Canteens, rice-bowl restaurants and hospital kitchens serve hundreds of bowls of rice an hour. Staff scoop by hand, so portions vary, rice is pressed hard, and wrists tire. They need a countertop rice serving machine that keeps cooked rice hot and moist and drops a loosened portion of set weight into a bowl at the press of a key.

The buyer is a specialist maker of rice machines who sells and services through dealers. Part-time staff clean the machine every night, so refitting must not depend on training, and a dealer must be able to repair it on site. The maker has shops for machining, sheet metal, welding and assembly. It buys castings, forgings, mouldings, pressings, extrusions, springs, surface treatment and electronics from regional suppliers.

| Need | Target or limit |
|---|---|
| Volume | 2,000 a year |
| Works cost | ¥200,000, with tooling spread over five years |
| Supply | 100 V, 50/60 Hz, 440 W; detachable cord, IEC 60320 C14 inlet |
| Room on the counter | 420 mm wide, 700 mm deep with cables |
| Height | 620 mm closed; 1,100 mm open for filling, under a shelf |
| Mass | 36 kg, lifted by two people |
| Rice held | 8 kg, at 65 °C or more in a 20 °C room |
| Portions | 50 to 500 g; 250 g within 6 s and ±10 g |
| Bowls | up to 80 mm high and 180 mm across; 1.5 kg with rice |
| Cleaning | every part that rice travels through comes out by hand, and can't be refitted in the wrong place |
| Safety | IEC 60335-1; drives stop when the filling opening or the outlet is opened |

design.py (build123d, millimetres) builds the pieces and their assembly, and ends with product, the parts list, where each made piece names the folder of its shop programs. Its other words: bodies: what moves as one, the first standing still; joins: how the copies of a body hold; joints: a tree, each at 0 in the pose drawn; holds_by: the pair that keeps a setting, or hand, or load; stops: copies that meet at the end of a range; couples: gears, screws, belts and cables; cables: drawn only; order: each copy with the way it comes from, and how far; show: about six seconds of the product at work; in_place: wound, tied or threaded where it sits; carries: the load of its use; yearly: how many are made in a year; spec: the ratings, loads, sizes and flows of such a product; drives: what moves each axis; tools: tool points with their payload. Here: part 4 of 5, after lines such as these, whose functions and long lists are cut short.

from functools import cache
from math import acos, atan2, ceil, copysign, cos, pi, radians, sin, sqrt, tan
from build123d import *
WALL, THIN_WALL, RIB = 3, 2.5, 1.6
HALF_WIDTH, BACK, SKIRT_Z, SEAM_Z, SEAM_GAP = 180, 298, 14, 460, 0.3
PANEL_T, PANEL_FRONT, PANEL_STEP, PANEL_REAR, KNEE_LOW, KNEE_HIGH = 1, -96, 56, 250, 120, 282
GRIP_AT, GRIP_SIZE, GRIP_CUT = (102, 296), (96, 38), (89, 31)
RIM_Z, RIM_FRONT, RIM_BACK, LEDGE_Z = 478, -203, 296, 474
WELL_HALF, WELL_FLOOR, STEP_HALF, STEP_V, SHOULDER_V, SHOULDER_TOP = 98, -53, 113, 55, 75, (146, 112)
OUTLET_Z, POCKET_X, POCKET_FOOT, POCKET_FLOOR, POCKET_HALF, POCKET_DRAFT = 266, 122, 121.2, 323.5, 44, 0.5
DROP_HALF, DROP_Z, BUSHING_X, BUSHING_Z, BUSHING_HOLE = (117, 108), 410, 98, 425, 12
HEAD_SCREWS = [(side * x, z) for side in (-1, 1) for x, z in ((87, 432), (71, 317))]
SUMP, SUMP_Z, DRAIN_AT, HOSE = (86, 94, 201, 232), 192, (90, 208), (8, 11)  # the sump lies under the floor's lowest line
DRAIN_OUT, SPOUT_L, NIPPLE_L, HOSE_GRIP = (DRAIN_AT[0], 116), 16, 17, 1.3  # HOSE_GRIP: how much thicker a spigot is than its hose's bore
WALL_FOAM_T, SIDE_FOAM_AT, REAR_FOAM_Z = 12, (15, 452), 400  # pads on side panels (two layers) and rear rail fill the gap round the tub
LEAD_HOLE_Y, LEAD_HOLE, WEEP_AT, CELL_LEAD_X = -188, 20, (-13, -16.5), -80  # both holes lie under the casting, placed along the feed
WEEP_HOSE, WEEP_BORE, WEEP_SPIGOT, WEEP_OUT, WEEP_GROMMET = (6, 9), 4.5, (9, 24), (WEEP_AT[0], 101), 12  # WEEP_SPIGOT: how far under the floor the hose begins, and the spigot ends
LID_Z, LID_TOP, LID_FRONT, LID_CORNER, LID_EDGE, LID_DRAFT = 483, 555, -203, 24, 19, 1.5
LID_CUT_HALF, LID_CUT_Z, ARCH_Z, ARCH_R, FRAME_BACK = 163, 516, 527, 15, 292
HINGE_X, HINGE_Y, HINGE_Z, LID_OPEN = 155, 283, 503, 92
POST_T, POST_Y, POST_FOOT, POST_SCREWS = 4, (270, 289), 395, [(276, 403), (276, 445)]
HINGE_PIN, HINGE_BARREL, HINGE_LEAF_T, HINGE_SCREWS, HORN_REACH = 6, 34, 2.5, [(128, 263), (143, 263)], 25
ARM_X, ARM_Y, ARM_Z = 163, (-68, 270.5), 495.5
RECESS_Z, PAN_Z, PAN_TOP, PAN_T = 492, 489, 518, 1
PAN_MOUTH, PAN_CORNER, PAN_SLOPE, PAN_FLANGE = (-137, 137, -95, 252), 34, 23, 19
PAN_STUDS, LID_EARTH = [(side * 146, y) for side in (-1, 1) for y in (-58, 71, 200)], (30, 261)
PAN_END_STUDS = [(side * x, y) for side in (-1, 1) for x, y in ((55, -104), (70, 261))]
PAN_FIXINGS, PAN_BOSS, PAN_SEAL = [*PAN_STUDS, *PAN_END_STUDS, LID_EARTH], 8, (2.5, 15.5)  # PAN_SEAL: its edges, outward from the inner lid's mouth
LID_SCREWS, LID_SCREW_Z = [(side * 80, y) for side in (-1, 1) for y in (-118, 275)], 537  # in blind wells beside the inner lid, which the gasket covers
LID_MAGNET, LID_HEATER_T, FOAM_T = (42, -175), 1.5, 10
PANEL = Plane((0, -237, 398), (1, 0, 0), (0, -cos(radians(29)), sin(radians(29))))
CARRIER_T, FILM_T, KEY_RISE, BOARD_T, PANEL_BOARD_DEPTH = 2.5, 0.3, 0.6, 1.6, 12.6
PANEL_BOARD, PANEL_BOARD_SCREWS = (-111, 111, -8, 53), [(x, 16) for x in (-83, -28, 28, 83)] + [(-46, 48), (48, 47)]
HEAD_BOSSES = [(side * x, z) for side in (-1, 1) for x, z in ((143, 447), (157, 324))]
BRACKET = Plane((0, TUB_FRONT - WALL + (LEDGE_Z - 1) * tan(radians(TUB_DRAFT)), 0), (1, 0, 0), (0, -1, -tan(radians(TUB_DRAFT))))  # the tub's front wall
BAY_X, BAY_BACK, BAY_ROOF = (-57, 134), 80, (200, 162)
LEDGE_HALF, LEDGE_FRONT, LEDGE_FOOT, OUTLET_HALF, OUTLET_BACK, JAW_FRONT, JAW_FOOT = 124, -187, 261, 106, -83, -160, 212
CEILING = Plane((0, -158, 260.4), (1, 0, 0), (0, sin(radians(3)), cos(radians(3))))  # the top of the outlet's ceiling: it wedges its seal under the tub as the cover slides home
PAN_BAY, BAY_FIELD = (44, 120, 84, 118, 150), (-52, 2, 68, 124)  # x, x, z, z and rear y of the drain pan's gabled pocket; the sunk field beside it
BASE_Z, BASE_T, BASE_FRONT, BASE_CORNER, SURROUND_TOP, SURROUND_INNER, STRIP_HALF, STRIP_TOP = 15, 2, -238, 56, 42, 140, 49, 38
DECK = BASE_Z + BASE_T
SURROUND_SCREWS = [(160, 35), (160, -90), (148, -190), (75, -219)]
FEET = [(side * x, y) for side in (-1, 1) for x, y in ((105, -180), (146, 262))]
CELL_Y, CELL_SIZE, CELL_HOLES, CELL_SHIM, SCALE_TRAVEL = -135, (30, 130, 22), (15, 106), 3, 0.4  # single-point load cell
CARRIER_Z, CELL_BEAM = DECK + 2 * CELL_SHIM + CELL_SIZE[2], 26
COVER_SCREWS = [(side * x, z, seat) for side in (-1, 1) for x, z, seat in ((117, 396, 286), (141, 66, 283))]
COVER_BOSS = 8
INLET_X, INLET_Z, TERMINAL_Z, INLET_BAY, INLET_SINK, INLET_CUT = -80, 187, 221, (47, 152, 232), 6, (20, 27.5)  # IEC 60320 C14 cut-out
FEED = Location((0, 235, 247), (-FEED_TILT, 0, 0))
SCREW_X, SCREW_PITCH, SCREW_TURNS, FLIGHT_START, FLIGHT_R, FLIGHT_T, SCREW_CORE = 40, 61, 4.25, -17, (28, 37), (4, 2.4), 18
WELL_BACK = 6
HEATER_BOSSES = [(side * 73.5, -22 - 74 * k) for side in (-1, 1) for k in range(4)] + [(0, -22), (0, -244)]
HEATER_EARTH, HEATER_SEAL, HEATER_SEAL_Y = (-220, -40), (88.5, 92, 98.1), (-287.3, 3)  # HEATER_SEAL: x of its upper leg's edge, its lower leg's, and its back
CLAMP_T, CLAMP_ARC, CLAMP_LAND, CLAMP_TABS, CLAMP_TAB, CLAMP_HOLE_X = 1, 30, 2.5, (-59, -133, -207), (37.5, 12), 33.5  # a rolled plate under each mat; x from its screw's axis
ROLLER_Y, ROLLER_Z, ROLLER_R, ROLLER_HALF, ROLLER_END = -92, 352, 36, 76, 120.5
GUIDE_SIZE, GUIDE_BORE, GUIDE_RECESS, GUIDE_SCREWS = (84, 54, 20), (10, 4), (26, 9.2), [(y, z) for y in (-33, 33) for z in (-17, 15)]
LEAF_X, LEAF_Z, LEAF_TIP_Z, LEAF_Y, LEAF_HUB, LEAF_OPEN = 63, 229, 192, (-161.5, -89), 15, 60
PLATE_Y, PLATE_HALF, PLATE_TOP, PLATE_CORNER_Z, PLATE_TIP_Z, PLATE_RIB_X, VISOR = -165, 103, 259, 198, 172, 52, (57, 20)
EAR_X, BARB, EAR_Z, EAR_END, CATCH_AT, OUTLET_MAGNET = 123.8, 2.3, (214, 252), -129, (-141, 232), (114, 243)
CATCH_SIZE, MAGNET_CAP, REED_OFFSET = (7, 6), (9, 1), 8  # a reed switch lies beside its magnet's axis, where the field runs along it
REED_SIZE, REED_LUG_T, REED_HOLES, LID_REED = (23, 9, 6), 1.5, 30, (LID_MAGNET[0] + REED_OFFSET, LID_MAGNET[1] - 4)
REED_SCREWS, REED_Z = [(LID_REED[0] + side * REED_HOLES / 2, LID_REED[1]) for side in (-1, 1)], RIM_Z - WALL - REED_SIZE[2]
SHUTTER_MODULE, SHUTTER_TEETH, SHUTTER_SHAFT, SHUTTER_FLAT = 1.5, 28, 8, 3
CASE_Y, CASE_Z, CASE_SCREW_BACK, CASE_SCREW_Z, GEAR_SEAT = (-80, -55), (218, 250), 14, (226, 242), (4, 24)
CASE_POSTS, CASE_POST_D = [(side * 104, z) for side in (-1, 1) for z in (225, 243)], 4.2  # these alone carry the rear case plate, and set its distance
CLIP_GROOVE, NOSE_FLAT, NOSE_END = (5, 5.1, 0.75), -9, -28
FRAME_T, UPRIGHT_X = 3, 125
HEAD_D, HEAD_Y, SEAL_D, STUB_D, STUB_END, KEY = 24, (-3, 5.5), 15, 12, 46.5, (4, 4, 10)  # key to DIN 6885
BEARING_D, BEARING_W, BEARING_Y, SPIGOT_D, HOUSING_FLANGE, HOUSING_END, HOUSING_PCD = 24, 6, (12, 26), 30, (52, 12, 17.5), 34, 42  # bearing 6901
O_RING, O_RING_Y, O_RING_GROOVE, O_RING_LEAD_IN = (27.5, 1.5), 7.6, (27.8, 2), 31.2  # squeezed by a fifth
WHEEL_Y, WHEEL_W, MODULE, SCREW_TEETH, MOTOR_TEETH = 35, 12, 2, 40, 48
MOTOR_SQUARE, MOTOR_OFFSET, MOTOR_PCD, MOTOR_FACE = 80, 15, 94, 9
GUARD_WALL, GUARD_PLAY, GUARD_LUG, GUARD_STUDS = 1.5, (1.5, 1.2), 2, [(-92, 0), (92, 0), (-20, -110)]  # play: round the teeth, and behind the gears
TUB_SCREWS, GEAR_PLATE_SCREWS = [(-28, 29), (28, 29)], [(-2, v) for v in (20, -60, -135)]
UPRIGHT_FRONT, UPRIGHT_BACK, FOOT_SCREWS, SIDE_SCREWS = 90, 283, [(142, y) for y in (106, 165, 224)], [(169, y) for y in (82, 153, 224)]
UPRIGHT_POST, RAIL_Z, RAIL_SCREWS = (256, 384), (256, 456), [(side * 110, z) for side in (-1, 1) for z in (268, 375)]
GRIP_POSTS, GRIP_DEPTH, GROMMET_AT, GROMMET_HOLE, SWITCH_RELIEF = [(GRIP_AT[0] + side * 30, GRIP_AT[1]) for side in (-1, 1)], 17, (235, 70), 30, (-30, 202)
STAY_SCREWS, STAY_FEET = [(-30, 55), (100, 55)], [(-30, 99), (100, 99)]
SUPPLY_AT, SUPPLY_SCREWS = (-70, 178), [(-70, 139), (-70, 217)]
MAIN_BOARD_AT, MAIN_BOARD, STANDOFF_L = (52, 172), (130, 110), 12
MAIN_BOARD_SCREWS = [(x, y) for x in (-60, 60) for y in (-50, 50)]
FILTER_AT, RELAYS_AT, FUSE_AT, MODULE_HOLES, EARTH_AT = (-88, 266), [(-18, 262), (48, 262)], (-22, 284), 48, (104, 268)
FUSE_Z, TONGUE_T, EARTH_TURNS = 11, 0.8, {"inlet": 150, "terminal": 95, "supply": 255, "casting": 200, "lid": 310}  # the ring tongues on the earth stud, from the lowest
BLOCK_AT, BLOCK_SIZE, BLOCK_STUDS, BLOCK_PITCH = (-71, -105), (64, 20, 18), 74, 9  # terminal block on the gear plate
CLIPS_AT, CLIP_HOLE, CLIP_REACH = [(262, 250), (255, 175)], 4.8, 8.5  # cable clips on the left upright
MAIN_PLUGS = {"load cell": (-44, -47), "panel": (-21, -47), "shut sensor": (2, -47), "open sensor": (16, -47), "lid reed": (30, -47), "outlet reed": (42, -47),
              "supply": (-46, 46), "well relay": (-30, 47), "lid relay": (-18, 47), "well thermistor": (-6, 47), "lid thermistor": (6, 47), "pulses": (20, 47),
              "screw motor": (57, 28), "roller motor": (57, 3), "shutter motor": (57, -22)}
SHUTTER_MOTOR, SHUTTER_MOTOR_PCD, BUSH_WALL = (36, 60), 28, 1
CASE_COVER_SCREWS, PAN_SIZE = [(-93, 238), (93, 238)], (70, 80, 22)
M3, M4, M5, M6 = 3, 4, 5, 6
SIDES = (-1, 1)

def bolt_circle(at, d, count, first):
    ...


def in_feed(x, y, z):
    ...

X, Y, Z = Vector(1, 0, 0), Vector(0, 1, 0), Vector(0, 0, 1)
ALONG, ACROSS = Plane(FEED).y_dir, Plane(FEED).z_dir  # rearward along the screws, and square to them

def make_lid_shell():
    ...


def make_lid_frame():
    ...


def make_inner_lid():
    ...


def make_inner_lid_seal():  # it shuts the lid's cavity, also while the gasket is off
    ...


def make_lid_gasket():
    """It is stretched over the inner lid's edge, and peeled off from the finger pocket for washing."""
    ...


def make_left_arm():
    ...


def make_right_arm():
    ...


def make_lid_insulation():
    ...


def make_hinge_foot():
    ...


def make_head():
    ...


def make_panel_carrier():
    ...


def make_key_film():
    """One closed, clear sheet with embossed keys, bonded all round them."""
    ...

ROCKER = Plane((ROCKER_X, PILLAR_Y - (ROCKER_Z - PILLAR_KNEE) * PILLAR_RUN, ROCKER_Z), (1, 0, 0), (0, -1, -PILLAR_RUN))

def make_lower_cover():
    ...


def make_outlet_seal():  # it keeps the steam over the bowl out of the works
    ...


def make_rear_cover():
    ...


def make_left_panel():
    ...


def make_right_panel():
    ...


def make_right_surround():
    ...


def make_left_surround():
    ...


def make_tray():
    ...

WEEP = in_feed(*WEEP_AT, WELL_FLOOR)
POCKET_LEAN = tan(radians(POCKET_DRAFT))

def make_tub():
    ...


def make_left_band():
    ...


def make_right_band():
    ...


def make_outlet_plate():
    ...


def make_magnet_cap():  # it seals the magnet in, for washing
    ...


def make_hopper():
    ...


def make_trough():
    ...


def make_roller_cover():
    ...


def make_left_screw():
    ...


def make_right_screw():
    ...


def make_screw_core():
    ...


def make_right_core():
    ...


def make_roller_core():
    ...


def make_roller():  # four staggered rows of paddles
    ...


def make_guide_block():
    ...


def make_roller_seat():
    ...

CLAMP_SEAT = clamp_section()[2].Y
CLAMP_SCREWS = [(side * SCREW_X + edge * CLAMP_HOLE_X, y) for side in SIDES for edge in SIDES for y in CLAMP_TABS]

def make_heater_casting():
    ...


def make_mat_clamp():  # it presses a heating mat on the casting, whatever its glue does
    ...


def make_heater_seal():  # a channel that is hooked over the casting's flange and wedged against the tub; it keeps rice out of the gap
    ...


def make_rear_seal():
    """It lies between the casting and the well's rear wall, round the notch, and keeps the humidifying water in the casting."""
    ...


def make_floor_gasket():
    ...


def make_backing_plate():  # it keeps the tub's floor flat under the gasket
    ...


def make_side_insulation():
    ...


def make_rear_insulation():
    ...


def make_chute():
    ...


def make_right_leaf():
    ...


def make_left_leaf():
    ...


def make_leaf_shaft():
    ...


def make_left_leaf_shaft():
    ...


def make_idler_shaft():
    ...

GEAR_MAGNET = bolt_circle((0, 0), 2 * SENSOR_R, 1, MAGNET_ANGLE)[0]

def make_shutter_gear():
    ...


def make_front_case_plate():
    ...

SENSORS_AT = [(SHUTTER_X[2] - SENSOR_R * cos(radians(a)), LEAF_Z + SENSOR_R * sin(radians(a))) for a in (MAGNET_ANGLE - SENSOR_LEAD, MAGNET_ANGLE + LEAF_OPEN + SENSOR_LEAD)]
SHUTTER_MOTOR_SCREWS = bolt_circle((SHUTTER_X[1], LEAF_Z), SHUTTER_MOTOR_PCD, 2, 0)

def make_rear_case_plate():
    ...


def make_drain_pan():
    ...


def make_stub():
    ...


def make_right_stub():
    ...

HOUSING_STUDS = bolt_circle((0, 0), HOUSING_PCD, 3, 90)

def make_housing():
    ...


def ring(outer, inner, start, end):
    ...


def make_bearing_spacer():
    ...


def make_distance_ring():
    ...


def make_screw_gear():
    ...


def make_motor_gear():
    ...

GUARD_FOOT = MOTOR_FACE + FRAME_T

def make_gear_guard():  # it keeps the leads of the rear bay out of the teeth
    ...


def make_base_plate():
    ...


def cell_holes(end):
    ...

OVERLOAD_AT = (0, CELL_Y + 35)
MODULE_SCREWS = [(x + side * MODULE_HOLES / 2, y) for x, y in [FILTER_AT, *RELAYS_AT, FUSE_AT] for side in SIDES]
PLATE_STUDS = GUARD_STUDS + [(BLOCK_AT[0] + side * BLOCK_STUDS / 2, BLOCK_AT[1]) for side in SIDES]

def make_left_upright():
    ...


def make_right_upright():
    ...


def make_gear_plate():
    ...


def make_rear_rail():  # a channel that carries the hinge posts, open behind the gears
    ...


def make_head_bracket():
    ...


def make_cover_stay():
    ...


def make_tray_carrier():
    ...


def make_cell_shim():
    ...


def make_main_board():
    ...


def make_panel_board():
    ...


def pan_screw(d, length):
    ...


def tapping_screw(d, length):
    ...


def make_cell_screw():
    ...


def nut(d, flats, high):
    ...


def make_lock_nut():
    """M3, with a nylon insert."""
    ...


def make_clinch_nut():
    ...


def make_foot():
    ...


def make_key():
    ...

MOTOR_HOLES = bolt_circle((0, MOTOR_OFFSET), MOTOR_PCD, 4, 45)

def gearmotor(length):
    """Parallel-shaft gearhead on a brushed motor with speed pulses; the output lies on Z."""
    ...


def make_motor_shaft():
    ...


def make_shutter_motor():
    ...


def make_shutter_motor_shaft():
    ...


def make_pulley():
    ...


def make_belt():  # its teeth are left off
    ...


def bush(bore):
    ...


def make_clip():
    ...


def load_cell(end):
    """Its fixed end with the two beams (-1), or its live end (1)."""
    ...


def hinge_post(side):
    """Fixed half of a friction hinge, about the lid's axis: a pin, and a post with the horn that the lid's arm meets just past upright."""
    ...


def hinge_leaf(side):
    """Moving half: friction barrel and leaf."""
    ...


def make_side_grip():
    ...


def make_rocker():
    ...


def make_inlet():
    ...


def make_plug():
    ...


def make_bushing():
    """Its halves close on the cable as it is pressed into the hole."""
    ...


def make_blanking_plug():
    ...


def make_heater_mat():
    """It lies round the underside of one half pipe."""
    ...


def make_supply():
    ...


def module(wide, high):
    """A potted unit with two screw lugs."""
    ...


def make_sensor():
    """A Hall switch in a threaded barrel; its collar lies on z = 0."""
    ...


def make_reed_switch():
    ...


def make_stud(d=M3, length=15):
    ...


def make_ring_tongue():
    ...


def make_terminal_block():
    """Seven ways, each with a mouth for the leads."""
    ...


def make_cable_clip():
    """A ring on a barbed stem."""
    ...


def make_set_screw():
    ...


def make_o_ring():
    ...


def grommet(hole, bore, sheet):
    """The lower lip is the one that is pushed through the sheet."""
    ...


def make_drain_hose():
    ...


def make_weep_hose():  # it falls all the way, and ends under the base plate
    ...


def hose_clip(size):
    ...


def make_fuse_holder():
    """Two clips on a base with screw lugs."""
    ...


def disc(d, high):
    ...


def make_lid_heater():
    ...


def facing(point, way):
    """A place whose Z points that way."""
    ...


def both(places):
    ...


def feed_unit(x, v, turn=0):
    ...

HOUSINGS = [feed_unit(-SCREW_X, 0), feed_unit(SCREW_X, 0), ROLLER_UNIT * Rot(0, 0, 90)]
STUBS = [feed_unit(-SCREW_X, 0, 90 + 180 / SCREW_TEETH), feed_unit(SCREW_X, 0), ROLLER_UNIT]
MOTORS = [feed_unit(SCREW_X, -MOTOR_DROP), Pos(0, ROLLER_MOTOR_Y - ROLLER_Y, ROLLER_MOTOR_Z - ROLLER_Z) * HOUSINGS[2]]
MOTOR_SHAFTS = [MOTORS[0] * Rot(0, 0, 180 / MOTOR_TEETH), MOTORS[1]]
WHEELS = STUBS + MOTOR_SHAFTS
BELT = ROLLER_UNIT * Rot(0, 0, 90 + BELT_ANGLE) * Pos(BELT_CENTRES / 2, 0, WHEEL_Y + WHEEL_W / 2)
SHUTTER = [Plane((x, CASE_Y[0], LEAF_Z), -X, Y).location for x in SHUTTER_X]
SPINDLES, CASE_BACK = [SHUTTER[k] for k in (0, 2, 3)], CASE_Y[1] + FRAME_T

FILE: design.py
GUIDES = [Plane((side * (POCKET_FOOT + (ROLLER_Z - POCKET_FLOOR) * POCKET_LEAN), ROLLER_Y, ROLLER_Z), -side * Y, (-side, 0, POCKET_LEAN)).location for side in SIDES]
HINGES = [Pos(side * HINGE_X, HINGE_Y, HINGE_Z) for side in SIDES]
FACE = PANEL.location * Pos(0, 0, -FILM_T)
PANEL_BOARD_AT = FACE * Pos(0, 0, -PANEL_BOARD_DEPTH - BOARD_T)
BOARD = Pos(*MAIN_BOARD_AT, DECK + STANDOFF_L)
INLET = Plane((INLET_X, BACK - INLET_SINK, INLET_Z), -X, Y).location
SIDE_FOAM = [Plane((side * (HALF_WIDTH - PANEL_T - (layer + 0.5) * WALL_FOAM_T) - WALL_FOAM_T / 2, *SIDE_FOAM_AT), Y, X).location for side in SIDES for layer in (0, 1)]
REAR_FOAM = Plane((0, UPRIGHT_BACK - WALL_FOAM_T, REAR_FOAM_Z), -X, Y).location
DROP_FACE, ARCH_FACE = RIM_BACK - (SEAM_Z - BUSHING_Z) * 0.01, FRAME_BACK - (ARCH_Z - 9 - LID_Z - THIN_WALL) * 0.01

REEDS = [Pos(*LID_REED, REED_Z), Plane((OUTLET_MAGNET[0] + 1, JAW_FRONT + WALL, OUTLET_MAGNET[1] + REED_OFFSET), -Z, Y).location]
PAN_MIDDLE, CELL_FOOT, GRIP_POST_L = (PAN_MOUTH[2] + PAN_MOUTH[3]) / 2, DECK + CELL_SHIM, HALF_WIDTH - GRIP_DEPTH - UPRIGHT_X - FRAME_T
DRAWER = Pos((PAN_BAY[0] + PAN_BAY[1]) / 2, PAN_BAY[4], PAN_BAY[2]) * Rot(1, 0, 0) * Pos(0, -PAN_SIZE[1] / 2 - 1)
TERMINAL, CASTING_EARTH = INLET * Pos(0, TERMINAL_Z - INLET_Z), facing(in_feed(0, *HEATER_EARTH), -ACROSS)
WASHER, TOOTHED_WASHER = {M3: (7, 3.2, 0, 0.5), M4: (9, 4.3, 0, 0.8)}, {M3: (6, 3.2, 0, 0.4), M4: (8, 4.3, 0, 0.5), M5: (10, 5.3, 0, 0.6)}
TUB_SEATS, CASTING_SEATS = [facing(in_feed(x, WELL_BACK, v), -ALONG) for x, v in TUB_SCREWS], [facing(in_feed(*at, WELL_FLOOR - WALL - FRAME_T), -ACROSS) for at in HEATER_BOSSES]
CLAMP_SEATS = [facing(in_feed(*at, CLAMP_SEAT - CLAMP_T), -ACROSS) for at in CLAMP_SCREWS]
NUT_H, THIN_NUT_H, EARTH_WASHER_T = 3.2, 2, TOOTHED_WASHER[M4][3]
EARTH_NUTS = [DECK + EARTH_WASHER_T + TONGUE_T, DECK + 2 * EARTH_WASHER_T + NUT_H + len(EARTH_TURNS) * TONGUE_T]  # the inlet's earth has the lower nut to itself
TONGUES = {name: Pos(*EARTH_AT, DECK + EARTH_WASHER_T + k * TONGUE_T + (NUT_H if k else 0)) * Rot(0, 0, turn) for k, (name, turn) in enumerate(EARTH_TURNS.items())}
NUT_SEATS = [  # the sheet, the side on which its self-clinching nuts stand, and their places
    ("Base plate-1", Z, [(*at, DECK) for at in [*both(SIDE_SCREWS), OVERLOAD_AT]]), ("Base plate-1", -Z, [(*at, BASE_Z) for at in MODULE_SCREWS]),
    ("Cover stay-1", Z, [(*at, DECK + BASE_T) for at in STAY_FEET]), ("Cover stay-1", Y, [(x, BAY_BACK + WALL + BASE_T, z) for x, z in STAY_SCREWS]),
    ("Front case plate-1", Y, [(x, CASE_Y[0] + FRAME_T, z) for x, z in CASE_COVER_SCREWS]), ("Gear plate-1", ALONG, [in_feed(x, MOTOR_FACE + FRAME_T, v) for x, v in TUB_SCREWS]),
    ("Rear rail-1", -Y, [(x, UPRIGHT_BACK, z) for x, z, _ in COVER_SCREWS if z > RAIL_Z[0]]), ("Head bracket-1", BRACKET.z_dir, [BRACKET.from_local_coords((*at, BASE_T)) for at in HEAD_SCREWS]),
    *(seat for side, sheet in zip(SIDES, ("Left upright-1", "Right upright-1")) for seat in (
        (sheet, Z, [(side * x, y, DECK + FRAME_T) for x, y in FOOT_SCREWS]), (sheet, side * X, [(side * (UPRIGHT_X + FRAME_T), ROLLER_Y + y, ROLLER_Z + z) for y, z in GUIDE_SCREWS]),
        (sheet, -Y, [(x, UPRIGHT_BACK - FRAME_T, z) for x, z, *_ in RAIL_SCREWS + COVER_SCREWS if x * side > 0 and z < UPRIGHT_POST[1]]),
        ("Gear plate-1", -side * X, [in_feed(side * (UPRIGHT_X - FRAME_T), *at) for at in GEAR_PLATE_SCREWS]),
        ("Rear rail-1", -side * X, [(side * (HINGE_X - POST_T / 2 - FRAME_T), *at) for at in POST_SCREWS])))]
BASE_NUTS = [(sheet, way, at) for sheet, way, places in NUT_SEATS for at in places if sheet == "Base plate-1"]
CLINCH_NUTS = [(sheet, way, at) for sheet, way, places in NUT_SEATS for at in places if sheet != "Base plate-1"]
NUT_COPIES = {f"{name}-{k}": seat for name, seats in (("Base clinch nut", BASE_NUTS), ("Clinch nut", CLINCH_NUTS)) for k, seat in enumerate(seats, 1)}


if __name__ == "__main__":
    m3x6, m3x8, m4x6, m4x8, m4x10, magnets = pan_screw(M3, 6), pan_screw(M3, 8), pan_screw(M4, 6), pan_screw(M4, 8), pan_screw(M4, 10), [disc(10, 3), disc(6, 3), disc(4, 2)]
    clinch_nut, lock_nut, stud, toothed = make_clinch_nut(), make_lock_nut(), make_stud(), {d: ring(*sizes) for d, sizes in TOOTHED_WASHER.items()}
    on_washer, on_plain = ({d: Pos(0, 0, sizes[3]) for d, sizes in kind.items()} for kind in (TOOTHED_WASHER, WASHER))
    stub, housing, key, screw_gear, pulley, shutter_gear, motor_shaft = make_stub(), make_housing(), make_key(), make_screw_gear(), make_pulley(), make_shutter_gear(), make_motor_shaft()
    assembly = Compound(children=[
        Location() * make_base_plate(),  # Base plate-1
        *[facing(at, way) * clinch_nut for _, way, at in BASE_NUTS],  # Base clinch nut
        *[facing(at, way) * clinch_nut for _, way, at in CLINCH_NUTS],  # Clinch nut
        *[Pos(at) * make_foot() for at in FEET],  # Foot
        *[Pos(*at, DECK) * nut(M6, 10, 5.2) for at in FEET],  # Foot nut
        Location() * make_left_upright(),  # Left upright-1
        Location() * make_right_upright(),  # Right upright-1
        *[facing((*at, BASE_Z), -Z) * m4x8 for at in both(FOOT_SCREWS)],  # Upright screw
        Location() * make_cover_stay(),  # Cover stay-1
        *[facing((*at, BASE_Z), -Z) * m4x6 for at in STAY_FEET],  # Stay screw
        Location() * make_rear_rail(),  # Rear rail-1
        *[facing((x, UPRIGHT_BACK + FRAME_T, z), Y) * m4x10 for x, z in RAIL_SCREWS],  # Rail screw
        facing((UPRIGHT_X, *GROMMET_AT), X) * grommet(GROMMET_HOLE, GROMMET_HOLE - 6, FRAME_T),  # Grommet-1
        Pos(*WEEP_OUT, BASE_Z) * grommet(WEEP_GROMMET, WEEP_HOSE[1] - 0.3, BASE_T),  # Weep grommet-1
        *[Plane((-UPRIGHT_X, *at), Y, X).location * make_cable_clip() for at in CLIPS_AT],  # Cable clip
        *[facing((side * (UPRIGHT_X + FRAME_T), *at), side * X) * nut(M4, 7, GRIP_POST_L) for side in SIDES for at in GRIP_POSTS],  # Grip post
        *[facing((side * UPRIGHT_X, *at), -side * X) * m4x8 for side in SIDES for at in GRIP_POSTS],  # Grip post screw

        Pos(*SUPPLY_AT, DECK) * make_supply(),  # Power supply-1
        *[facing((*at, BASE_Z), -Z) * m3x6 for at in SUPPLY_SCREWS],  # Supply screw
        Pos(*FILTER_AT, DECK) * module(34, 24),  # Mains filter-1
        *[Pos(*at, DECK) * module(30, 22) for at in RELAYS_AT],  # Heater relay
        Pos(*FUSE_AT, DECK) * make_fuse_holder(),  # Fuse holder-1
        facing((FUSE_AT[0] - 10, FUSE_AT[1], DECK + FUSE_Z), X) * disc(5.2, 20),  # Fuse-1
        *[Pos(*at, DECK + 2) * m4x6 for at in MODULE_SCREWS],  # Module screw
        Pos(*EARTH_AT, BASE_Z) * make_stud(M4, 20),  # Earth stud-1
        *[place * toothed[M4] for place in (Pos(*EARTH_AT, DECK), CASTING_EARTH, TERMINAL * facing((0, 0, -WALL - THIN_NUT_H), -Z), Pos(*EARTH_AT, EARTH_NUTS[1] - EARTH_WASHER_T))],  # Earth washer
        *[place * make_ring_tongue() for place in TONGUES.values()],  # Ring tongue
        *[Pos(*EARTH_AT, z) * nut(M4, 7, NUT_H) for z in EARTH_NUTS],  # Earth nut
        *[BOARD * Pos(*at, -STANDOFF_L) * nut(M3, 5.5, STANDOFF_L) for at in MAIN_BOARD_SCREWS],  # Standoff
        BOARD * make_main_board(),  # Main board-1
        *[BOARD * facing((*at, z), way) * m3x6 for z, way in ((BOARD_T, Z), (-STANDOFF_L - BASE_T, -Z)) for at in MAIN_BOARD_SCREWS],  # Board screw

        Pos(0, CELL_Y, CELL_FOOT) * load_cell(-1),  # Load cell-1
        Pos(0, CELL_Y, CELL_FOOT) * load_cell(1),  # Load cell end-1
        *[Pos(0, cell_holes(end)[0][1], z) * make_cell_shim() for end, z in ((-1, DECK), (1, CARRIER_Z - CELL_SHIM))],  # Cell shim
        *[facing((*at, z), end * Z) * make_cell_screw() for end, z in ((-1, BASE_Z), (1, CARRIER_Z + BASE_T)) for at in cell_holes(end)],  # Cell screw
        facing((*OVERLOAD_AT, CELL_FOOT - SCALE_TRAVEL - 10), -Z) * make_set_screw(),  # Overload screw-1
        facing((*OVERLOAD_AT, BASE_Z), -Z) * nut(M4, 7, NUT_H),  # Lock nut-1
        Location() * make_tray_carrier(),  # Tray carrier-1
        Location() * make_tray(),  # Tray-1

        Location() * make_front_case_plate(),  # Front case plate-1
        Location() * make_rear_case_plate(),  # Rear case plate-1
        *[facing((side * (UPRIGHT_X + FRAME_T), CASE_Y[0] + CASE_SCREW_BACK, z), side * X) * m3x8 for side in SIDES for z in CASE_SCREW_Z],  # Case screw
        *[facing((x, CASE_Y[0], z), Y) * ring(CASE_POST_D, M3, 0, CASE_Y[1] - CASE_Y[0]) for x, z in CASE_POSTS],  # Case post
        *[facing((x, CASE_BACK, z), Y) * m3x8 for x, z in CASE_POSTS],  # Case post screw
        *[place * bush(SHUTTER_SHAFT) for place in SPINDLES],  # Front bush
        *[place * facing((0, 0, CASE_BACK - CASE_Y[0]), -Z) * bush(6) for place in SPINDLES],  # Rear bush
        SHUTTER[0] * make_left_leaf_shaft(),  # Left leaf shaft-1
        SHUTTER[3] * make_leaf_shaft(),  # Leaf shaft-1
        SHUTTER[2] * make_idler_shaft(),  # Idler shaft-1
        *[place * shutter_gear for place in SHUTTER],  # Shutter gear
        *[place * Pos(0, 0, GEAR_SEAT[1] + CLIP_GROOVE[1]) * make_clip() for place in SPINDLES],  # Shaft clip
        SHUTTER[2] * Pos(*GEAR_MAGNET, GEAR_SEAT[1] - 6) * magnets[2],  # Gear magnet-1
        SHUTTER[1] * make_shutter_motor(),  # Shutter motor-1
        SHUTTER[1] * make_shutter_motor_shaft(),  # Shutter motor shaft-1
        *[facing((x, CASE_Y[1], z), -Y) * toothed[M3] for x, z in SHUTTER_MOTOR_SCREWS],  # Shutter motor washer
        *[facing((x, CASE_Y[1], z), -Y) * on_washer[M3] * m3x8 for x, z in SHUTTER_MOTOR_SCREWS],  # Shutter motor screw
        *[facing((x, CASE_BACK, z), Y) * make_sensor() for x, z in SENSORS_AT],  # Shutter sensor
        Pos(-LEAF_X, 0, LEAF_Z) * make_left_leaf(),  # Left leaf-1
        Pos(LEAF_X, 0, LEAF_Z) * make_right_leaf(),  # Right leaf-1
        Location() * make_chute(),  # Chute-1
        Location() * make_outlet_plate(),  # Outlet plate-1
        facing((OUTLET_MAGNET[0], PLATE_Y + THIN_WALL - 0.1, OUTLET_MAGNET[1]), -Y) * magnets[1],  # Outlet magnet-1
        facing((OUTLET_MAGNET[0], PLATE_Y + THIN_WALL, OUTLET_MAGNET[1]), Y) * make_magnet_cap(),  # Magnet cap-1

        FEED * make_gear_plate(),  # Gear plate-1
        *[facing(in_feed(side * (UPRIGHT_X + FRAME_T), *at), side * X) * m4x10 for side in SIDES for at in GEAR_PLATE_SCREWS],  # Gear plate screw
        MOTORS[0] * gearmotor(120),  # Screw motor-1
        MOTOR_SHAFTS[0] * motor_shaft,  # Screw motor shaft-1
        MOTORS[1] * gearmotor(105),  # Roller motor-1
        MOTOR_SHAFTS[1] * motor_shaft,  # Roller motor shaft-1
        *[place * Pos(*at, MOTOR_FACE + FRAME_T) * toothed[M5] for place in MOTORS for at in MOTOR_HOLES],  # Motor washer
        *[place * Pos(*at, MOTOR_FACE + FRAME_T) * on_washer[M5] * pan_screw(M5, 12) for place in MOTORS for at in MOTOR_HOLES],  # Motor screw
        *[place * housing for place in HOUSINGS],  # Bearing housing
        *[place * Pos(0, 0, O_RING_Y) * make_o_ring() for place in HOUSINGS],  # O-ring
        *[place * Pos(*at, MOTOR_FACE) * stud for place in HOUSINGS for at in HOUSING_STUDS],  # Housing stud
        *[place * Pos(*at, HOUSING_FLANGE[2]) * ring(*WASHER[M3]) for place in HOUSINGS for at in HOUSING_STUDS],  # Housing washer
        *[place * Pos(*at, HOUSING_FLANGE[2]) * on_plain[M3] * lock_nut for place in HOUSINGS for at in HOUSING_STUDS],  # Housing nut
        *[place * Pos(0, 0, y) * ring(BEARING_D, 16, 0, BEARING_W) for place in HOUSINGS for y in BEARING_Y],  # Bearing outer ring
        *[place * Pos(0, 0, y) * ring(15.8, STUB_D, 0, BEARING_W) for place in STUBS for y in BEARING_Y],  # Bearing inner ring
        *[place * Pos(0, 0, BEARING_Y[0] + BEARING_W) * make_bearing_spacer() for place in STUBS],  # Bearing spacer
        *[place * Pos(0, 0, WELL_BACK + 0.3) * ring(BEARING_D, SEAL_D, 0, 5) for place in HOUSINGS],  # Shaft seal
        *[place * stub for place in STUBS[::2]],  # Drive stub
        STUBS[1] * make_right_stub(),  # Right drive stub-1
        *[place * Pos(0, 0, BEARING_Y[1] + BEARING_W) * make_distance_ring() for place in STUBS],  # Distance ring
        *[place * key for place in WHEELS],  # Key
        *[place * Pos(0, 0, WHEEL_Y) * screw_gear for place in STUBS[:2]],  # Screw gear
        MOTOR_SHAFTS[0] * Pos(0, 0, WHEEL_Y) * make_motor_gear(),  # Motor gear-1
        *[place * Pos(0, 0, WHEEL_Y) * pulley for place in (STUBS[2], MOTOR_SHAFTS[1])],  # Pulley
        BELT * make_belt(),  # Belt-1
        *[place * Pos(0, 0, WHEEL_Y + WHEEL_W) * ring(20, 4.3, 0, 1.5) for place in WHEELS],  # End washer
        *[place * Pos(0, 0, WHEEL_Y + WHEEL_W + 1.5) * toothed[M4] for place in WHEELS],  # End lock washer
        *[place * Pos(0, 0, WHEEL_Y + WHEEL_W + 1.5) * on_washer[M4] * m4x10 for place in WHEELS],  # End screw
        FEED * make_gear_guard(),  # Gear guard-1
        feed_unit(*BLOCK_AT) * Pos(0, 0, GUARD_FOOT) * make_terminal_block(),  # Terminal block-1
        *[feed_unit(*at) * Pos(0, 0, MOTOR_FACE) * stud for at in PLATE_STUDS],  # Plate stud
        *[feed_unit(*at) * Pos(0, 0, GUARD_FOOT + GUARD_LUG) * lock_nut for at in PLATE_STUDS],  # Plate nut

        Location() * make_tub(),  # Tub-1
        *[place * ring(*WASHER[M4]) for place in TUB_SEATS],  # Sealing washer
        *[place * on_plain[M4] * m4x10 for place in TUB_SEATS],  # Tub screw
        Location() * make_drain_hose(),  # Drain hose-1
        *[place * hose_clip(HOSE) for place in (Pos(*DRAIN_AT, SUMP_Z - 13), facing((DRAIN_OUT[0], PAN_BAY[4] + WALL + 7, DRAIN_OUT[1]), Y))],  # Hose clip
        Location() * make_weep_hose(),  # Weep hose-1
        Pos(WEEP - (WEEP_SPIGOT[1] - 4) * Z) * hose_clip(WEEP_HOSE),  # Weep clip-1
        FEED * make_heater_casting(),  # Heater casting-1
        *[FEED * Pos(side * SCREW_X, 0) * make_heater_mat() for side in SIDES],  # Well heater
        *[FEED * Pos(side * SCREW_X, 0) * make_mat_clamp() for side in SIDES],  # Mat clamp
        *[place * toothed[M3] for place in CLAMP_SEATS],  # Mat clamp washer
        *[place * on_washer[M3] * m3x6 for place in CLAMP_SEATS],  # Mat clamp screw
        FEED * Pos(0, 0, WELL_FLOOR) * make_floor_gasket(),  # Floor gasket-1
        FEED * Pos(0, WELL_BACK) * Rot(90, 0, 0) * make_rear_seal(),  # Rear seal-1
        FEED * Pos(0, 0, WELL_FLOOR - WALL - FRAME_T) * make_backing_plate(),  # Backing plate-1
        *[place * pan_screw(M4, 14) for place in CASTING_SEATS],  # Casting screw
        CASTING_EARTH * on_washer[M4] * m4x8,  # Casting earth screw-1
        *[FEED * Pos(0, sum(HEATER_SEAL_Y) / 2) * Rot(0, 0, 90 - 90 * side) * make_heater_seal() for side in SIDES],  # Casting seal
        *[place * make_side_insulation() for place in SIDE_FOAM],  # Side insulation
        REAR_FOAM * make_rear_insulation(),  # Rear insulation-1
        GUIDES[0] * make_guide_block(),  # Guide block-1
        GUIDES[1] * make_roller_seat(),  # Roller seat-1
        *[place * Pos(*at, GUIDE_SIZE[2] - GUIDE_BORE[1]) * pan_screw(M4, 25) for place in GUIDES for at in GUIDE_SCREWS],  # Guide screw
        Location() * make_left_band(),  # Left band-1
        Location() * make_right_band(),  # Right band-1
        *[place * make_reed_switch() for place in REEDS],  # Reed switch
        *[facing((*at, REED_Z), -Z) * tapping_screw(2.9, 6.5) for at in REED_SCREWS],  # Reed screw

        FEED * make_trough(),  # Trough-1
        STUBS[0] * make_left_screw(),  # Left feed screw-1
        STUBS[1] * make_right_screw(),  # Right feed screw-1
        STUBS[0] * make_screw_core(),  # Feed screw core-1
        STUBS[1] * make_right_core(),  # Right screw core-1
        STUBS[2] * make_roller(),  # Roller-1
        STUBS[2] * make_roller_core(),  # Roller core-1
        FEED * make_roller_cover(),  # Roller cover-1
        Location() * make_hopper(),  # Hopper-1

        Location() * make_lower_cover(),  # Lower cover-1
        CEILING.location * make_outlet_seal(),  # Outlet seal-1
        *[facing((x, y, z), -Y) * m4x8 for y, places in ((OUTLET_BACK, CASE_COVER_SCREWS), (BAY_BACK, STAY_SCREWS)) for x, z in places],  # Lower cover screw
        ROCKER.location * Pos(0, 0, -2) * make_rocker(),  # Power switch-1
        DRAWER * make_drain_pan(),  # Drain pan-1
        Location() * make_left_surround(),  # Left surround-1
        Location() * make_right_surround(),  # Right surround-1
        *[facing((*at, BASE_Z), -Z) * tapping_screw(4.2, 13) for at in both(SURROUND_SCREWS)],  # Surround screw
        Location() * make_head(),  # Head-1
        BRACKET.location * make_head_bracket(),  # Head bracket-1
        *[facing(BRACKET.from_local_coords(at) + 0.04 * Y, Y) * tapping_screw(4.2, 13) for at in HEAD_BOSSES],  # Head screw
        *[BRACKET.location * facing((*at, -WALL), -Z) * m4x8 for at in HEAD_SCREWS],  # Bracket screw
        FACE * make_panel_carrier(),  # Panel carrier-1
        FACE * make_key_film(),  # Key film-1
        PANEL_BOARD_AT * make_panel_board(),  # Panel board-1
        *[PANEL_BOARD_AT * facing((*at, 0), -Z) * tapping_screw(2.9, 9.5) for at in PANEL_BOARD_SCREWS],  # Panel screw
        Location() * make_left_panel(),  # Left panel-1
        Location() * make_right_panel(),  # Right panel-1
        *[Plane((side * HALF_WIDTH, *GRIP_AT), side * Y, side * X).location * make_side_grip() for side in SIDES],  # Side grip
        *[facing((*at, SKIRT_Z), -Z) * m4x6 for at in both(SIDE_SCREWS)],  # Side screw
        Location() * make_rear_cover(),  # Rear cover-1
        *[facing((x, seat + COVER_BOSS, z), Y) * pan_screw(M4, 14) for x, z, seat in COVER_SCREWS],  # Rear cover screw
        INLET * make_inlet(),  # Mains inlet-1
        INLET * make_plug(),  # Cord plug-1
        TERMINAL * m4x10,  # Earth terminal-1
        *[TERMINAL * facing((0, 0, -WALL - depth), -Z) * nut(M4, 7, THIN_NUT_H) for depth in (0, THIN_NUT_H + EARTH_WASHER_T)],  # Terminal nut
        *[facing(at, Y) * make_bushing() for at in ((-BUSHING_X, DROP_FACE + 0.1, BUSHING_Z), (0, ARCH_FACE, ARCH_Z))],  # Cable bushing
        facing((BUSHING_X, DROP_FACE + 0.1, BUSHING_Z), Y) * make_blanking_plug(),  # Blanking plug-1

        *[Pos(side * HINGE_X, sum(POST_Y) / 2, RIM_Z) * Rot(0, 0, 90 - 90 * side) * make_hinge_foot() for side in SIDES],  # Hinge foot
        HINGES[0] * hinge_post(-1),  # Left hinge post-1
        HINGES[0] * hinge_leaf(-1),  # Left hinge leaf-1
        HINGES[1] * hinge_post(1),  # Right hinge post-1
        HINGES[1] * hinge_leaf(1),  # Right hinge leaf-1

        *[facing((side * (HINGE_X + POST_T / 2), *at), side * X) * m4x10 for side in SIDES for at in POST_SCREWS],  # Post screw
        Location() * make_left_arm(),  # Left lid arm-1
        Location() * make_right_arm(),  # Right lid arm-1
        *[Pos(*at, ARM_Z + FRAME_T + HINGE_LEAF_T) * m3x6 for at in both(HINGE_SCREWS)],  # Hinge screw
        Location() * make_lid_frame(),  # Lid frame-1
        Location() * make_lid_shell(),  # Lid shell-1
        *[facing((*at, LID_SCREW_Z - 2), -Z) * tapping_screw(2.9, 9.5) for at in LID_SCREWS],  # Lid screw
        Location() * make_inner_lid(),  # Inner lid-1
        Pos(0, 0, PAN_Z + PAN_T) * make_inner_lid_seal(),  # Inner lid seal-1
        Location() * make_lid_gasket(),  # Lid gasket-1
        *[Pos(*at, PAN_Z) * stud for at in PAN_FIXINGS],  # Lid stud
        *[Pos(*at, ARM_Z) * ring(*WASHER[M3]) for at in (*PAN_END_STUDS, LID_EARTH)],  # Lid washer
        *[Pos(*at, ARM_Z) * seat * lock_nut for places, seat in ((PAN_STUDS, Pos(0, 0, FRAME_T)), (PAN_END_STUDS, on_plain[M3])) for at in places],  # Stud nut
        *[Pos(*LID_EARTH, ARM_Z + rise) * on_plain[M3] * nut(M3, 5.5, 2.4) for rise in (0, 2.8)],  # Lid earth nut
        Pos(*LID_EARTH, ARM_Z + 2.4) * on_plain[M3] * toothed[M3],  # Lid earth washer-1
        Pos(0, PAN_MIDDLE + 3.5, PAN_TOP + PAN_T) * make_lid_heater(),  # Lid heater-1
        Pos(0, 0, PAN_TOP + PAN_T + LID_HEATER_T) * make_lid_insulation(),  # Lid insulation-1
        Pos(*LID_MAGNET, LID_Z - 1.5) * magnets[0],  # Lid magnet-1
    ])


def made(name, material, finish, **more):
    return {name: {"folder": name.lower().replace(" ", "_"), "material": material, "finish": finish, **more}}


def bought(names, what, **more):
    return {name: {"bought": what, **more} for name in names.split(", ")}


def thread(d, start, end, male=False):
    return {"male": male, "d": d, "pitch": {M3: 0.5, M4: 0.7, M5: 0.8, M6: 1}[d], "from": list(start), "to": list(end)}


def copies(name, *numbers):
    """With one number, so many copies; with more, those from the first to the last."""
    return [f"{name}-{k}" for k in range(numbers[0] if len(numbers) > 1 else 1, numbers[-1] + 1)]


def put(names, way=Z, travel=40):
    return {"put": [names] if isinstance(names, str) else names, "from": list(way), "travel": travel}


def led(names, *moves):
    return {"put": [names] if isinstance(names, str) else names, "path": [list(move) for move in moves]}


def group(name, first, *steps):
    return {"group": name, "steps": [{"put": [first] if isinstance(first, str) else first}, *steps]}


def clinched(sheet):
    """The steps that press a sheet's nuts in."""
    return [put([name for name, seat in NUT_COPIES.items() if seat[:2] == (sheet, way)], way, 8) for host, way, _ in NUT_SEATS if host == sheet]


def spindle(name, body, at, axis, **more):
    return {"name": name, "type": "hinge", "on": "frame", "moves": body, "at": list(at), "axis": list(axis), **more}


def wheel_set(k):
    return [f"Key-{k}", f"End washer-{k}", f"End lock washer-{k}", f"End screw-{k}"]


STUB_COPIES = {1: "Drive stub-1", 2: "Right drive stub-1", 3: "Drive stub-2"}


def stub_set(k):
    return [STUB_COPIES[k], f"Bearing spacer-{k}", f"Distance ring-{k}", *copies("Bearing inner ring", 2 * k - 1, 2 * k), *wheel_set(k)]


def bearing_unit(k, way):
    bearing = lambda n: put([f"Bearing outer ring-{n}", f"Bearing inner ring-{n}"], -way)
    return [group(f"bearing unit {k}", f"Bearing housing-{k}", bearing(2 * k), put(f"Bearing spacer-{k}", -way), bearing(2 * k - 1), put(f"Shaft seal-{k}", -way), put(STUB_COPIES[k], -way, 50),
                  put(f"O-ring-{k}", -way, 15)),
            put(f"@bearing unit {k}", way, 60), *(put(copies(name, 3 * k - 2, 3 * k), way, 15) for name in ("Housing washer", "Housing nut")), put(f"Distance ring-{k}", way, 20)]


def keyed(k, wheel, way):
    return [put(f"Key-{k}", way, 20), put(wheel, way, 20), put(f"End washer-{k}", way, 10), put(f"End lock washer-{k}", way, 10), put(f"End screw-{k}", way, 15)]


def cable(d, finish, *points, on_lid=0):
    """A cable through the points; the first on_lid of them move with the lid."""
    points = [Vector(p) for p in points]
    ways = [((points[min(k + 1, len(points) - 1)] - p).normalized() if k < len(points) - 1 else Vector()) + ((p - points[k - 1]).normalized() if k else Vector()) for k, p in enumerate(points)]
    return {"d": d, "finish": finish, "through": [["lid" if k < on_lid else "frame", list(p), list(way.normalized())] for k, (p, way) in enumerate(zip(points, ways))]}


def plug(name):
    """The last two points of a lead that ends on the main board."""
    return [(BOARD * Pos(*MAIN_PLUGS[name], high)).position for high in (32, BOARD_T + 3)]


def relay(k, x, y):
    """The last two points of a lead that ends on a heater relay."""
    return [(RELAYS_AT[k][0] + x, RELAYS_AT[k][1] + y, DECK + high) for high in (44, 22)]


def clamp(way):
    """The last two points of a lead that ends in the terminal block; its ways count from -3 to 3."""
    return [in_feed(BLOCK_AT[0] + way * BLOCK_PITCH, GUARD_FOOT + BLOCK_SIZE[2] + out, BLOCK_AT[1]) for out in (16, -5)]


def tongue(name):
    """The last two points of a lead that ends on the earth stud."""
    return [(TONGUES[name] * Pos(out, 0, high)).position for out, high in ((19, 3.5), (9, 2.3))]


IVORY, BLUE, GREY, BLACK, BRIGHT, ZINC = "#ebe8dc plastic", "#93c3e6 plastic", "#aaa9a2 plastic", "black plastic", "stainless steel", "zinc steel"
SHEET, COVER, BAR = "galvanised steel DX51D", "ABS V0", "stainless steel 303"
IN_STEAM = {"finish": BRIGHT, "material": "stainless steel 304"}  # screws whose heads lie in the well or the outlet
HARDENED = {"finish": BRIGHT, "material": "stainless steel 420"}  # self-clinching parts of the hardened kind, made for stainless sheet
HINGE = "friction hinge 5 N m on a post, stainless, "  # a stock friction barrel, which its maker stakes to a post of this outline
SCREW_MOTOR, ROLLER_MOTOR = "DC gear motor 24 V 40 W, 120:1, with speed pulses", "DC gear motor 24 V 25 W, 10:1"
LEAF_MOTOR, CELL, TOOTHED = "DC gear motor 24 V 8 W, 139:1", "single-point load cell 5 kg, sealed", "toothed lock washer DIN 6798 A "
FLANGE_THREADS = [thread(M5, (*at, MOTOR_FACE), (*at, MOTOR_FACE - 12)) for at in MOTOR_HOLES]
END_THREAD = [thread(M4, (0, 0, STUB_END), (0, 0, STUB_END - 10))]
cell_threads = lambda end: [thread(M6, (x, y - CELL_Y, 0), (x, y - CELL_Y, CELL_SIZE[2])) for x, y in cell_holes(end)]
LEAD, SIGNAL, EARTH, REED_LEAD = "black rubber", "grey plastic", "green plastic", Pos(REED_SIZE[0] / 2, -3, 3.5)
RIGHT_WAY = [(140, -60, 300), (140, 120, 150), (150, 205, 85), (136, GROMMET_AT[0] - 3, GROMMET_AT[1] - 2), (118, GROMMET_AT[0] - 3, GROMMET_AT[1] - 2), (100, 215, 75)]  # outside the right upright, and in through its grommet
LEFT_WAY = [(-105, 35, 120), (-100, 90, 72), (-95, 200, 68)]  # down the left pillar and under the roller motor
WELL_WAY = [*(in_feed(0, LEAD_HOLE_Y, v) for v in (-43, -64, -85)), (-1, 42, 194), (-2, 85, 186), (-2, 115, 174), (-2, 175, 88)]  # from the dry room under the casting, and down between the motors
LID_WAY = [(0, 268, ARCH_Z), (0, 280, ARCH_Z), (0, 305, ARCH_Z), (-8, 335, 488), (-37, 345, 438), (-70, 348, 410), (-BUSHING_X, 330, BUSHING_Z - 2), (-BUSHING_X, 305, BUSHING_Z),
           (-BUSHING_X, 286, BUSHING_Z), (-95, 275, 400), (-96, 273, 345), (-104, 271, 300),
           *((CLIP_REACH - UPRIGHT_X, y, z + rise) for y, z in CLIPS_AT for rise in (10, -10))]  # out of the lid, in a loop to the rim's back, and down through the clips
beside = lambda way, by: [Vector(p) + by for p in way]

product = {
    "name": "Rice serving robot",
    "yearly": 2000,
    "pieces": {
        **made("Lid shell", "PC-ABS V0", IVORY), **made("Lid frame", "PC-ABS V0", GREY), **made("Inner lid", "aluminium 5052-H32", "aluminium"),
        **made("Left lid arm", "structural steel S355", ZINC), **made("Right lid arm", "structural steel S355", ZINC),
        **made("Lid gasket", "silicone", "#4d5868 rubber"), **made("Lid insulation", "foam", "grey foam"), **made("Hinge foot", "rubber EPDM", "black rubber"),
        **made("Head", COVER, IVORY), **made("Lower cover", COVER, IVORY), **made("Rear cover", COVER, IVORY), **made("Left surround", "ABS", IVORY), **made("Right surround", "ABS", IVORY),
        **made("Panel carrier", "PC V0", "#f6f5f2 plastic"), **made("Key film", "PET", "clear"), **made("Panel board", "FR4", "green"), **made("Main board", "FR4", "green"),
        **made("Left panel", "stainless steel 304", BRIGHT), **made("Right panel", "stainless steel 304", BRIGHT), **made("Base plate", "stainless steel 304", BRIGHT),
        **made("Tray carrier", "stainless steel 304", BRIGHT), **made("Cell shim", "stainless steel 304", BRIGHT),
        **made("Left upright", SHEET, ZINC), **made("Right upright", SHEET, ZINC), **made("Gear plate", SHEET, ZINC), **made("Rear rail", SHEET, ZINC),
        **made("Front case plate", SHEET, ZINC), **made("Rear case plate", SHEET, ZINC), **made("Head bracket", SHEET, ZINC), **made("Cover stay", SHEET, ZINC),
        **made("Tub", "PP-GF30 V0", GREY), **made("Left band", "ABS", "chrome", set=True), **made("Right band", "ABS", "chrome", set=True),
        **made("Heater casting", "aluminium A380", "#26262a paint"), **made("Casting seal", "rubber EPDM", "grey rubber"),
        **made("Floor gasket", "rubber EPDM", "grey rubber"), **made("Rear seal", "rubber EPDM", "grey rubber"), **made("Gear guard", COVER, BLACK),
        **made("Backing plate", SHEET, ZINC), **made("Mat clamp", "aluminium 5052-H32", "aluminium"), **made("Inner lid seal", "foam", "black foam"), **made("Outlet seal", "foam", "black foam"),
        **made("Side insulation", "foam", "grey foam"), **made("Rear insulation", "foam", "grey foam"),
        **made("Hopper", "PP", BLUE), **made("Trough", "PP", BLUE), **made("Roller cover", "PP", BLUE), **made("Chute", "PP", BLUE), **made("Outlet plate", "PP", BLUE), **made("Tray", "PP", BLUE),
        **made("Left feed screw", "PP", BLUE), **made("Right feed screw", "PP", BLUE), **made("Roller", "PP", BLUE), **made("Left leaf", "PP", BLUE), **made("Right leaf", "PP", BLUE),
        **made("Magnet cap", "PP", BLUE), **made("Drain pan", "PP", IVORY), **made("Roller core", "stainless steel 304", BRIGHT),
        **made("Feed screw core", "stainless steel 304", BRIGHT), **made("Right screw core", "stainless steel 304", BRIGHT),
        **made("Guide block", "acetal (POM)", "white plastic"), **made("Roller seat", "acetal (POM)", "white plastic"), **made("Shutter gear", "PA6-GF30", BLACK),
        **made("Drive stub", BAR, BRIGHT), **made("Right drive stub", BAR, BRIGHT), **made("Leaf shaft", BAR, BRIGHT), **made("Left leaf shaft", BAR, BRIGHT),
        **made("Idler shaft", BAR, BRIGHT), **made("Bearing spacer", BAR, BRIGHT), **made("Distance ring", BAR, BRIGHT),
        **made("Bearing housing", "aluminium 6061-T6", "aluminium"), **made("Screw gear", "steel C45", "blackened steel"), **made("Motor gear", "steel C45", "blackened steel"),

        **bought("Screw motor", SCREW_MOTOR, finish="aluminium", grams=1750, threads=FLANGE_THREADS), **bought("Screw motor shaft", SCREW_MOTOR, finish="steel", grams=50, threads=END_THREAD),
        **bought("Roller motor", ROLLER_MOTOR, finish="aluminium", grams=1400, threads=FLANGE_THREADS), **bought("Roller motor shaft", ROLLER_MOTOR, finish="steel", grams=50, threads=END_THREAD),
        **bought("Shutter motor", LEAF_MOTOR, finish="steel", grams=290,
                 threads=[thread(M3, (*at, CASE_BACK - CASE_Y[0]), (*at, CASE_BACK - CASE_Y[0] + 7)) for at in bolt_circle((0, 0), SHUTTER_MOTOR_PCD, 2, 0)]),
        **bought("Shutter motor shaft", LEAF_MOTOR, finish="steel", grams=12),
        **bought("Pulley", "timing pulley HTD 5M, 24 teeth, bore 12 with keyway", finish="aluminium", grams=35), **bought("Belt", "timing belt HTD 720-5M-9", finish="black rubber", material="rubber CR", grams=28),
        **bought("Bearing outer ring, Bearing inner ring", "BEARING 6901"), **bought("Shaft seal", "rotary shaft seal 15 x 24 x 5, food grade", finish="black rubber", material="rubber FKM", grams=3),
        **bought("Key", "parallel key DIN 6885 A 4 x 4 x 10", finish="steel", material="steel C45"), **bought("End washer", "large washer 4.3 x 20 x 1.5", finish=BRIGHT, material="stainless steel 304"),
        **bought("Front bush", "flanged plain bush 8 x 10 x 4", finish="#d8c98a plastic", material="acetal (POM)"), **bought("Rear bush", "flanged plain bush 6 x 8 x 4", finish="#d8c98a plastic", material="acetal (POM)"),
        **bought("Shaft clip", "DIN6799 5"), **bought("Lid magnet", "MAGNET 10x3"), **bought("Outlet magnet", "MAGNET 6x3"), **bought("Gear magnet", "MAGNET 4x2"),
        **bought("Left hinge post, Left hinge leaf", HINGE + "left hand", finish=BRIGHT, material="stainless steel 304"),
        **bought("Right hinge post, Right hinge leaf", HINGE + "right hand", finish=BRIGHT, material="stainless steel 304"),
        **bought("Load cell", CELL, finish="aluminium", grams=110, threads=cell_threads(-1)), **bought("Load cell end", CELL, finish="aluminium", grams=65, threads=cell_threads(1)),
        **bought("Foot", "rubber foot 28 x 15 with M6 stud", finish="black rubber", grams=16, threads=[thread(M6, (0, 0, BASE_Z + 10), (0, 0, BASE_Z), True)]),
        **bought("Side grip", "snap-in flush pull 96 x 38", finish=BLACK, material="PA6"), **bought("Blanking plug", "snap-in hole plug 12", finish=GREY, material="PA6"),
        **bought("Cable bushing", "snap-in strain relief bushing 12 that clamps a 6.5 mm cord", finish="#4d5868 plastic", material="PA6"),
        **bought("Power supply", "enclosed power supply 100 V to 24 V 4.5 A 108 W", finish="aluminium", grams=340,
                 threads=[thread(M3, (x - SUPPLY_AT[0], y - SUPPLY_AT[1], 0), (x - SUPPLY_AT[0], y - SUPPLY_AT[1], 5)) for x, y in SUPPLY_SCREWS]),
        **bought("Mains filter", "mains filter 250 V 3 A", finish=ZINC, grams=70), **bought("Heater relay", "solid-state relay 240 V 5 A, 5 V input", finish=BLACK, grams=40),
        **bought("Power switch", "two-pole rocker switch 250 V 10 A", finish="#c0281e plastic", material="PA6", grams=9),
        **bought("Mains inlet", "snap-in mains inlet IEC 60320 C14", finish=BLACK, material="PA6", grams=10), **bought("Fuse holder", "holder for a fuse 5 x 20", finish=BLACK, material="PA6", grams=6),
        **bought("Fuse", "fuse 5 x 20, 250 V T 6.3 A", finish="white plastic", grams=1), **bought("Grommet", "open grommet for a hole of 30 in 3 mm sheet", finish="black rubber", material="rubber EPDM"),
        **bought("Cable clip", "push-mount cable clip 11, for a hole of 4.8", finish="white plastic", material="PA6"), **bought("Ring tongue", "crimp ring tongue M4, 1.5 mm2", finish="brass", material="brass C260"),
        **bought("Terminal block", "lever terminal block 250 V 20 A, seven ways", finish=GREY, material="PA6", grams=30),
        **bought("Drain hose", "silicone hose 8 x 11", finish="clear", material="silicone"), **bought("Hose clip", "spring band hose clip 11", finish=BRIGHT, material="stainless spring steel 301"),
        **bought("Weep hose", "silicone hose 6 x 9", finish="clear", material="silicone"), **bought("Weep clip", "spring band hose clip 9", finish=BRIGHT, material="stainless spring steel 301"),
        **bought("Weep grommet", "open grommet for a hole of 12 in 2 mm sheet", finish="black rubber", material="rubber EPDM"),
        **bought("Cord plug", "angled cord plug IEC 60320 C13, 125 V 10 A", finish=BLACK, material="PVC", grams=30),
        **bought("Well heater", "silicone heating mat 100 V 135 W with thermistor, thermostat and thermal fuse", finish="#b5492e rubber", material="silicone", grams=50),
        **bought("Lid heater", "silicone heating mat 100 V 60 W with thermistor, thermostat and thermal fuse", finish="#b5492e rubber", material="silicone", grams=75),
        **bought("Reed switch", "reed switch in a flat case, 24 V 0.5 A", finish=BLACK, material="PA6", grams=4),
        **bought("Shutter sensor", "Hall sensor 5 V in an M5 barrel", finish=BRIGHT, grams=3, threads=[thread(M5, (0, 0, 0), (0, 0, -6.5), True)]),
        **bought("Stay screw, Module screw, Side screw", "ISO7045 M4x6"),
        **bought("Upright screw, Grip post screw, Casting earth screw", "ISO7045 M4x8"), **bought("Rail screw, Gear plate screw, Post screw, End screw, Earth terminal", "ISO7045 M4x10"),
        **bought("Casting screw, Rear cover screw", "ISO7045 M4x14"),
        **bought("Lower cover screw, Bracket screw", "ISO7045 M4x8", **IN_STEAM), **bought("Tub screw", "ISO7045 M4x10", **IN_STEAM), **bought("Guide screw", "ISO7045 M4x25", **IN_STEAM),
        **bought("Supply screw, Board screw, Hinge screw, Mat clamp screw", "ISO7045 M3x6"), **bought("Shutter motor screw, Case screw, Case post screw", "ISO7045 M3x8"), **bought("Motor screw", "ISO7045 M5x12"), **bought("Cell screw", "ISO7380 M6x16"),
        **bought("Surround screw, Head screw", "TAPPING 4.2x13"), **bought("Panel screw, Lid screw", "TAPPING 2.9x9.5"), **bought("Reed screw", "TAPPING 2.9x6.5"), **bought("Overload screw", "ISO4026 M4x10"),
        **bought("Shutter motor washer, Lid earth washer, Mat clamp washer", TOOTHED + "3.2", finish=ZINC, material="spring steel"), **bought("Earth washer, End lock washer", TOOTHED + "4.3", finish=ZINC, material="spring steel"),
        **bought("Motor washer", TOOTHED + "5.3", finish=ZINC, material="spring steel"), **bought("Sealing washer", "NYLON M4"), **bought("O-ring", "ORING 27.5x1.5", material="rubber EPDM"),
        **bought("Foot nut", "ISO4032 M6"), **bought("Earth nut, Lock nut", "ISO4032 M4"), **bought("Terminal nut", "ISO4035 M4"), **bought("Lid earth nut", "ISO4032 M3"), **bought("Stud nut, Housing nut, Plate nut", "ISO10511 M3"),
        **bought("Lid stud, Housing stud, Plate stud", "STUD M3x15"), **bought("Case post", "STANDOFF M3x25"), **bought("Clinch nut", "CLINCH M4"),
        **bought("Earth stud", "STUD M4x20", **HARDENED), **bought("Base clinch nut", "CLINCH M4", **HARDENED),
        **bought("Housing washer, Lid washer", "ISO7089 M3"),
        **bought("Standoff", "hexagon spacer M3 x 12", finish="brass", material="brass C360", threads=[thread(M3, (0, 0, 0), (0, 0, STANDOFF_L))]),
        **bought("Grip post", "hexagon spacer M4 x 35", finish="brass", material="brass C360", threads=[thread(M4, (0, 0, 0), (0, 0, GRIP_POST_L))]),
    },
    "bodies": {
        "frame": ["Base plate-1"],
        "lid": ["Lid shell-1", "Lid frame-1", "Inner lid-1", "Inner lid seal-1", "Lid gasket-1", "Lid heater-1", "Lid insulation-1", "Lid magnet-1", "Left hinge leaf-1", "Right hinge leaf-1", "Cable bushing-2",
                "Left lid arm-1", "Right lid arm-1", *copies("Lid stud", 11), *copies("Lid washer", 5), *copies("Stud nut", 10), *copies("Lid earth nut", 2), "Lid earth washer-1", *copies("Hinge screw", 4), *copies("Lid screw", 4)],
        # A screw runs on its pilot pin in the stub and in the trough's keyhole, and the roller in its two blocks; a tang drives each. The leaves sit on their shafts' flats.
        # All come off by hand for washing
        "left screw": ["Left feed screw-1", "Feed screw core-1", "Screw gear-1", *stub_set(1)],
        "right screw": ["Right feed screw-1", "Right screw core-1", "Screw gear-2", *stub_set(2)],
        "roller": ["Roller-1", "Roller core-1", "Pulley-1", *stub_set(3)],
        "screw motor": ["Screw motor shaft-1", "Motor gear-1", *wheel_set(4)],
        "roller motor": ["Roller motor shaft-1", "Pulley-2", *wheel_set(5)],
        "left leaf": ["Left leaf-1", "Left leaf shaft-1", "Shutter gear-1", "Shaft clip-1"],
        "shutter motor": ["Shutter motor shaft-1", "Shutter gear-2"],
        "idler": ["Idler shaft-1", "Shutter gear-3", "Shaft clip-2", "Gear magnet-1"],
        "right leaf": ["Right leaf-1", "Leaf shaft-1", "Shutter gear-4", "Shaft clip-3"],
        "scale": ["Load cell end-1", "Cell shim-2", "Cell screw-3", "Cell screw-4", "Tray carrier-1", "Tray-1"],
    },
    "joins": [
        # These nuts, studs and posts clinch themselves: the sheet flows into a groove under their heads
        *([name, sheet, "press"] for name, (sheet, _, _) in NUT_COPIES.items()), *([name, "Inner lid-1", "press"] for name in copies("Lid stud", 11)),
        *([f"Housing stud-{k}", "Gear plate-1" if k < 7 else "Left upright-1", "press"] for k in range(1, 10)), *([name, "Gear plate-1", "press"] for name in copies("Plate stud", 5)),
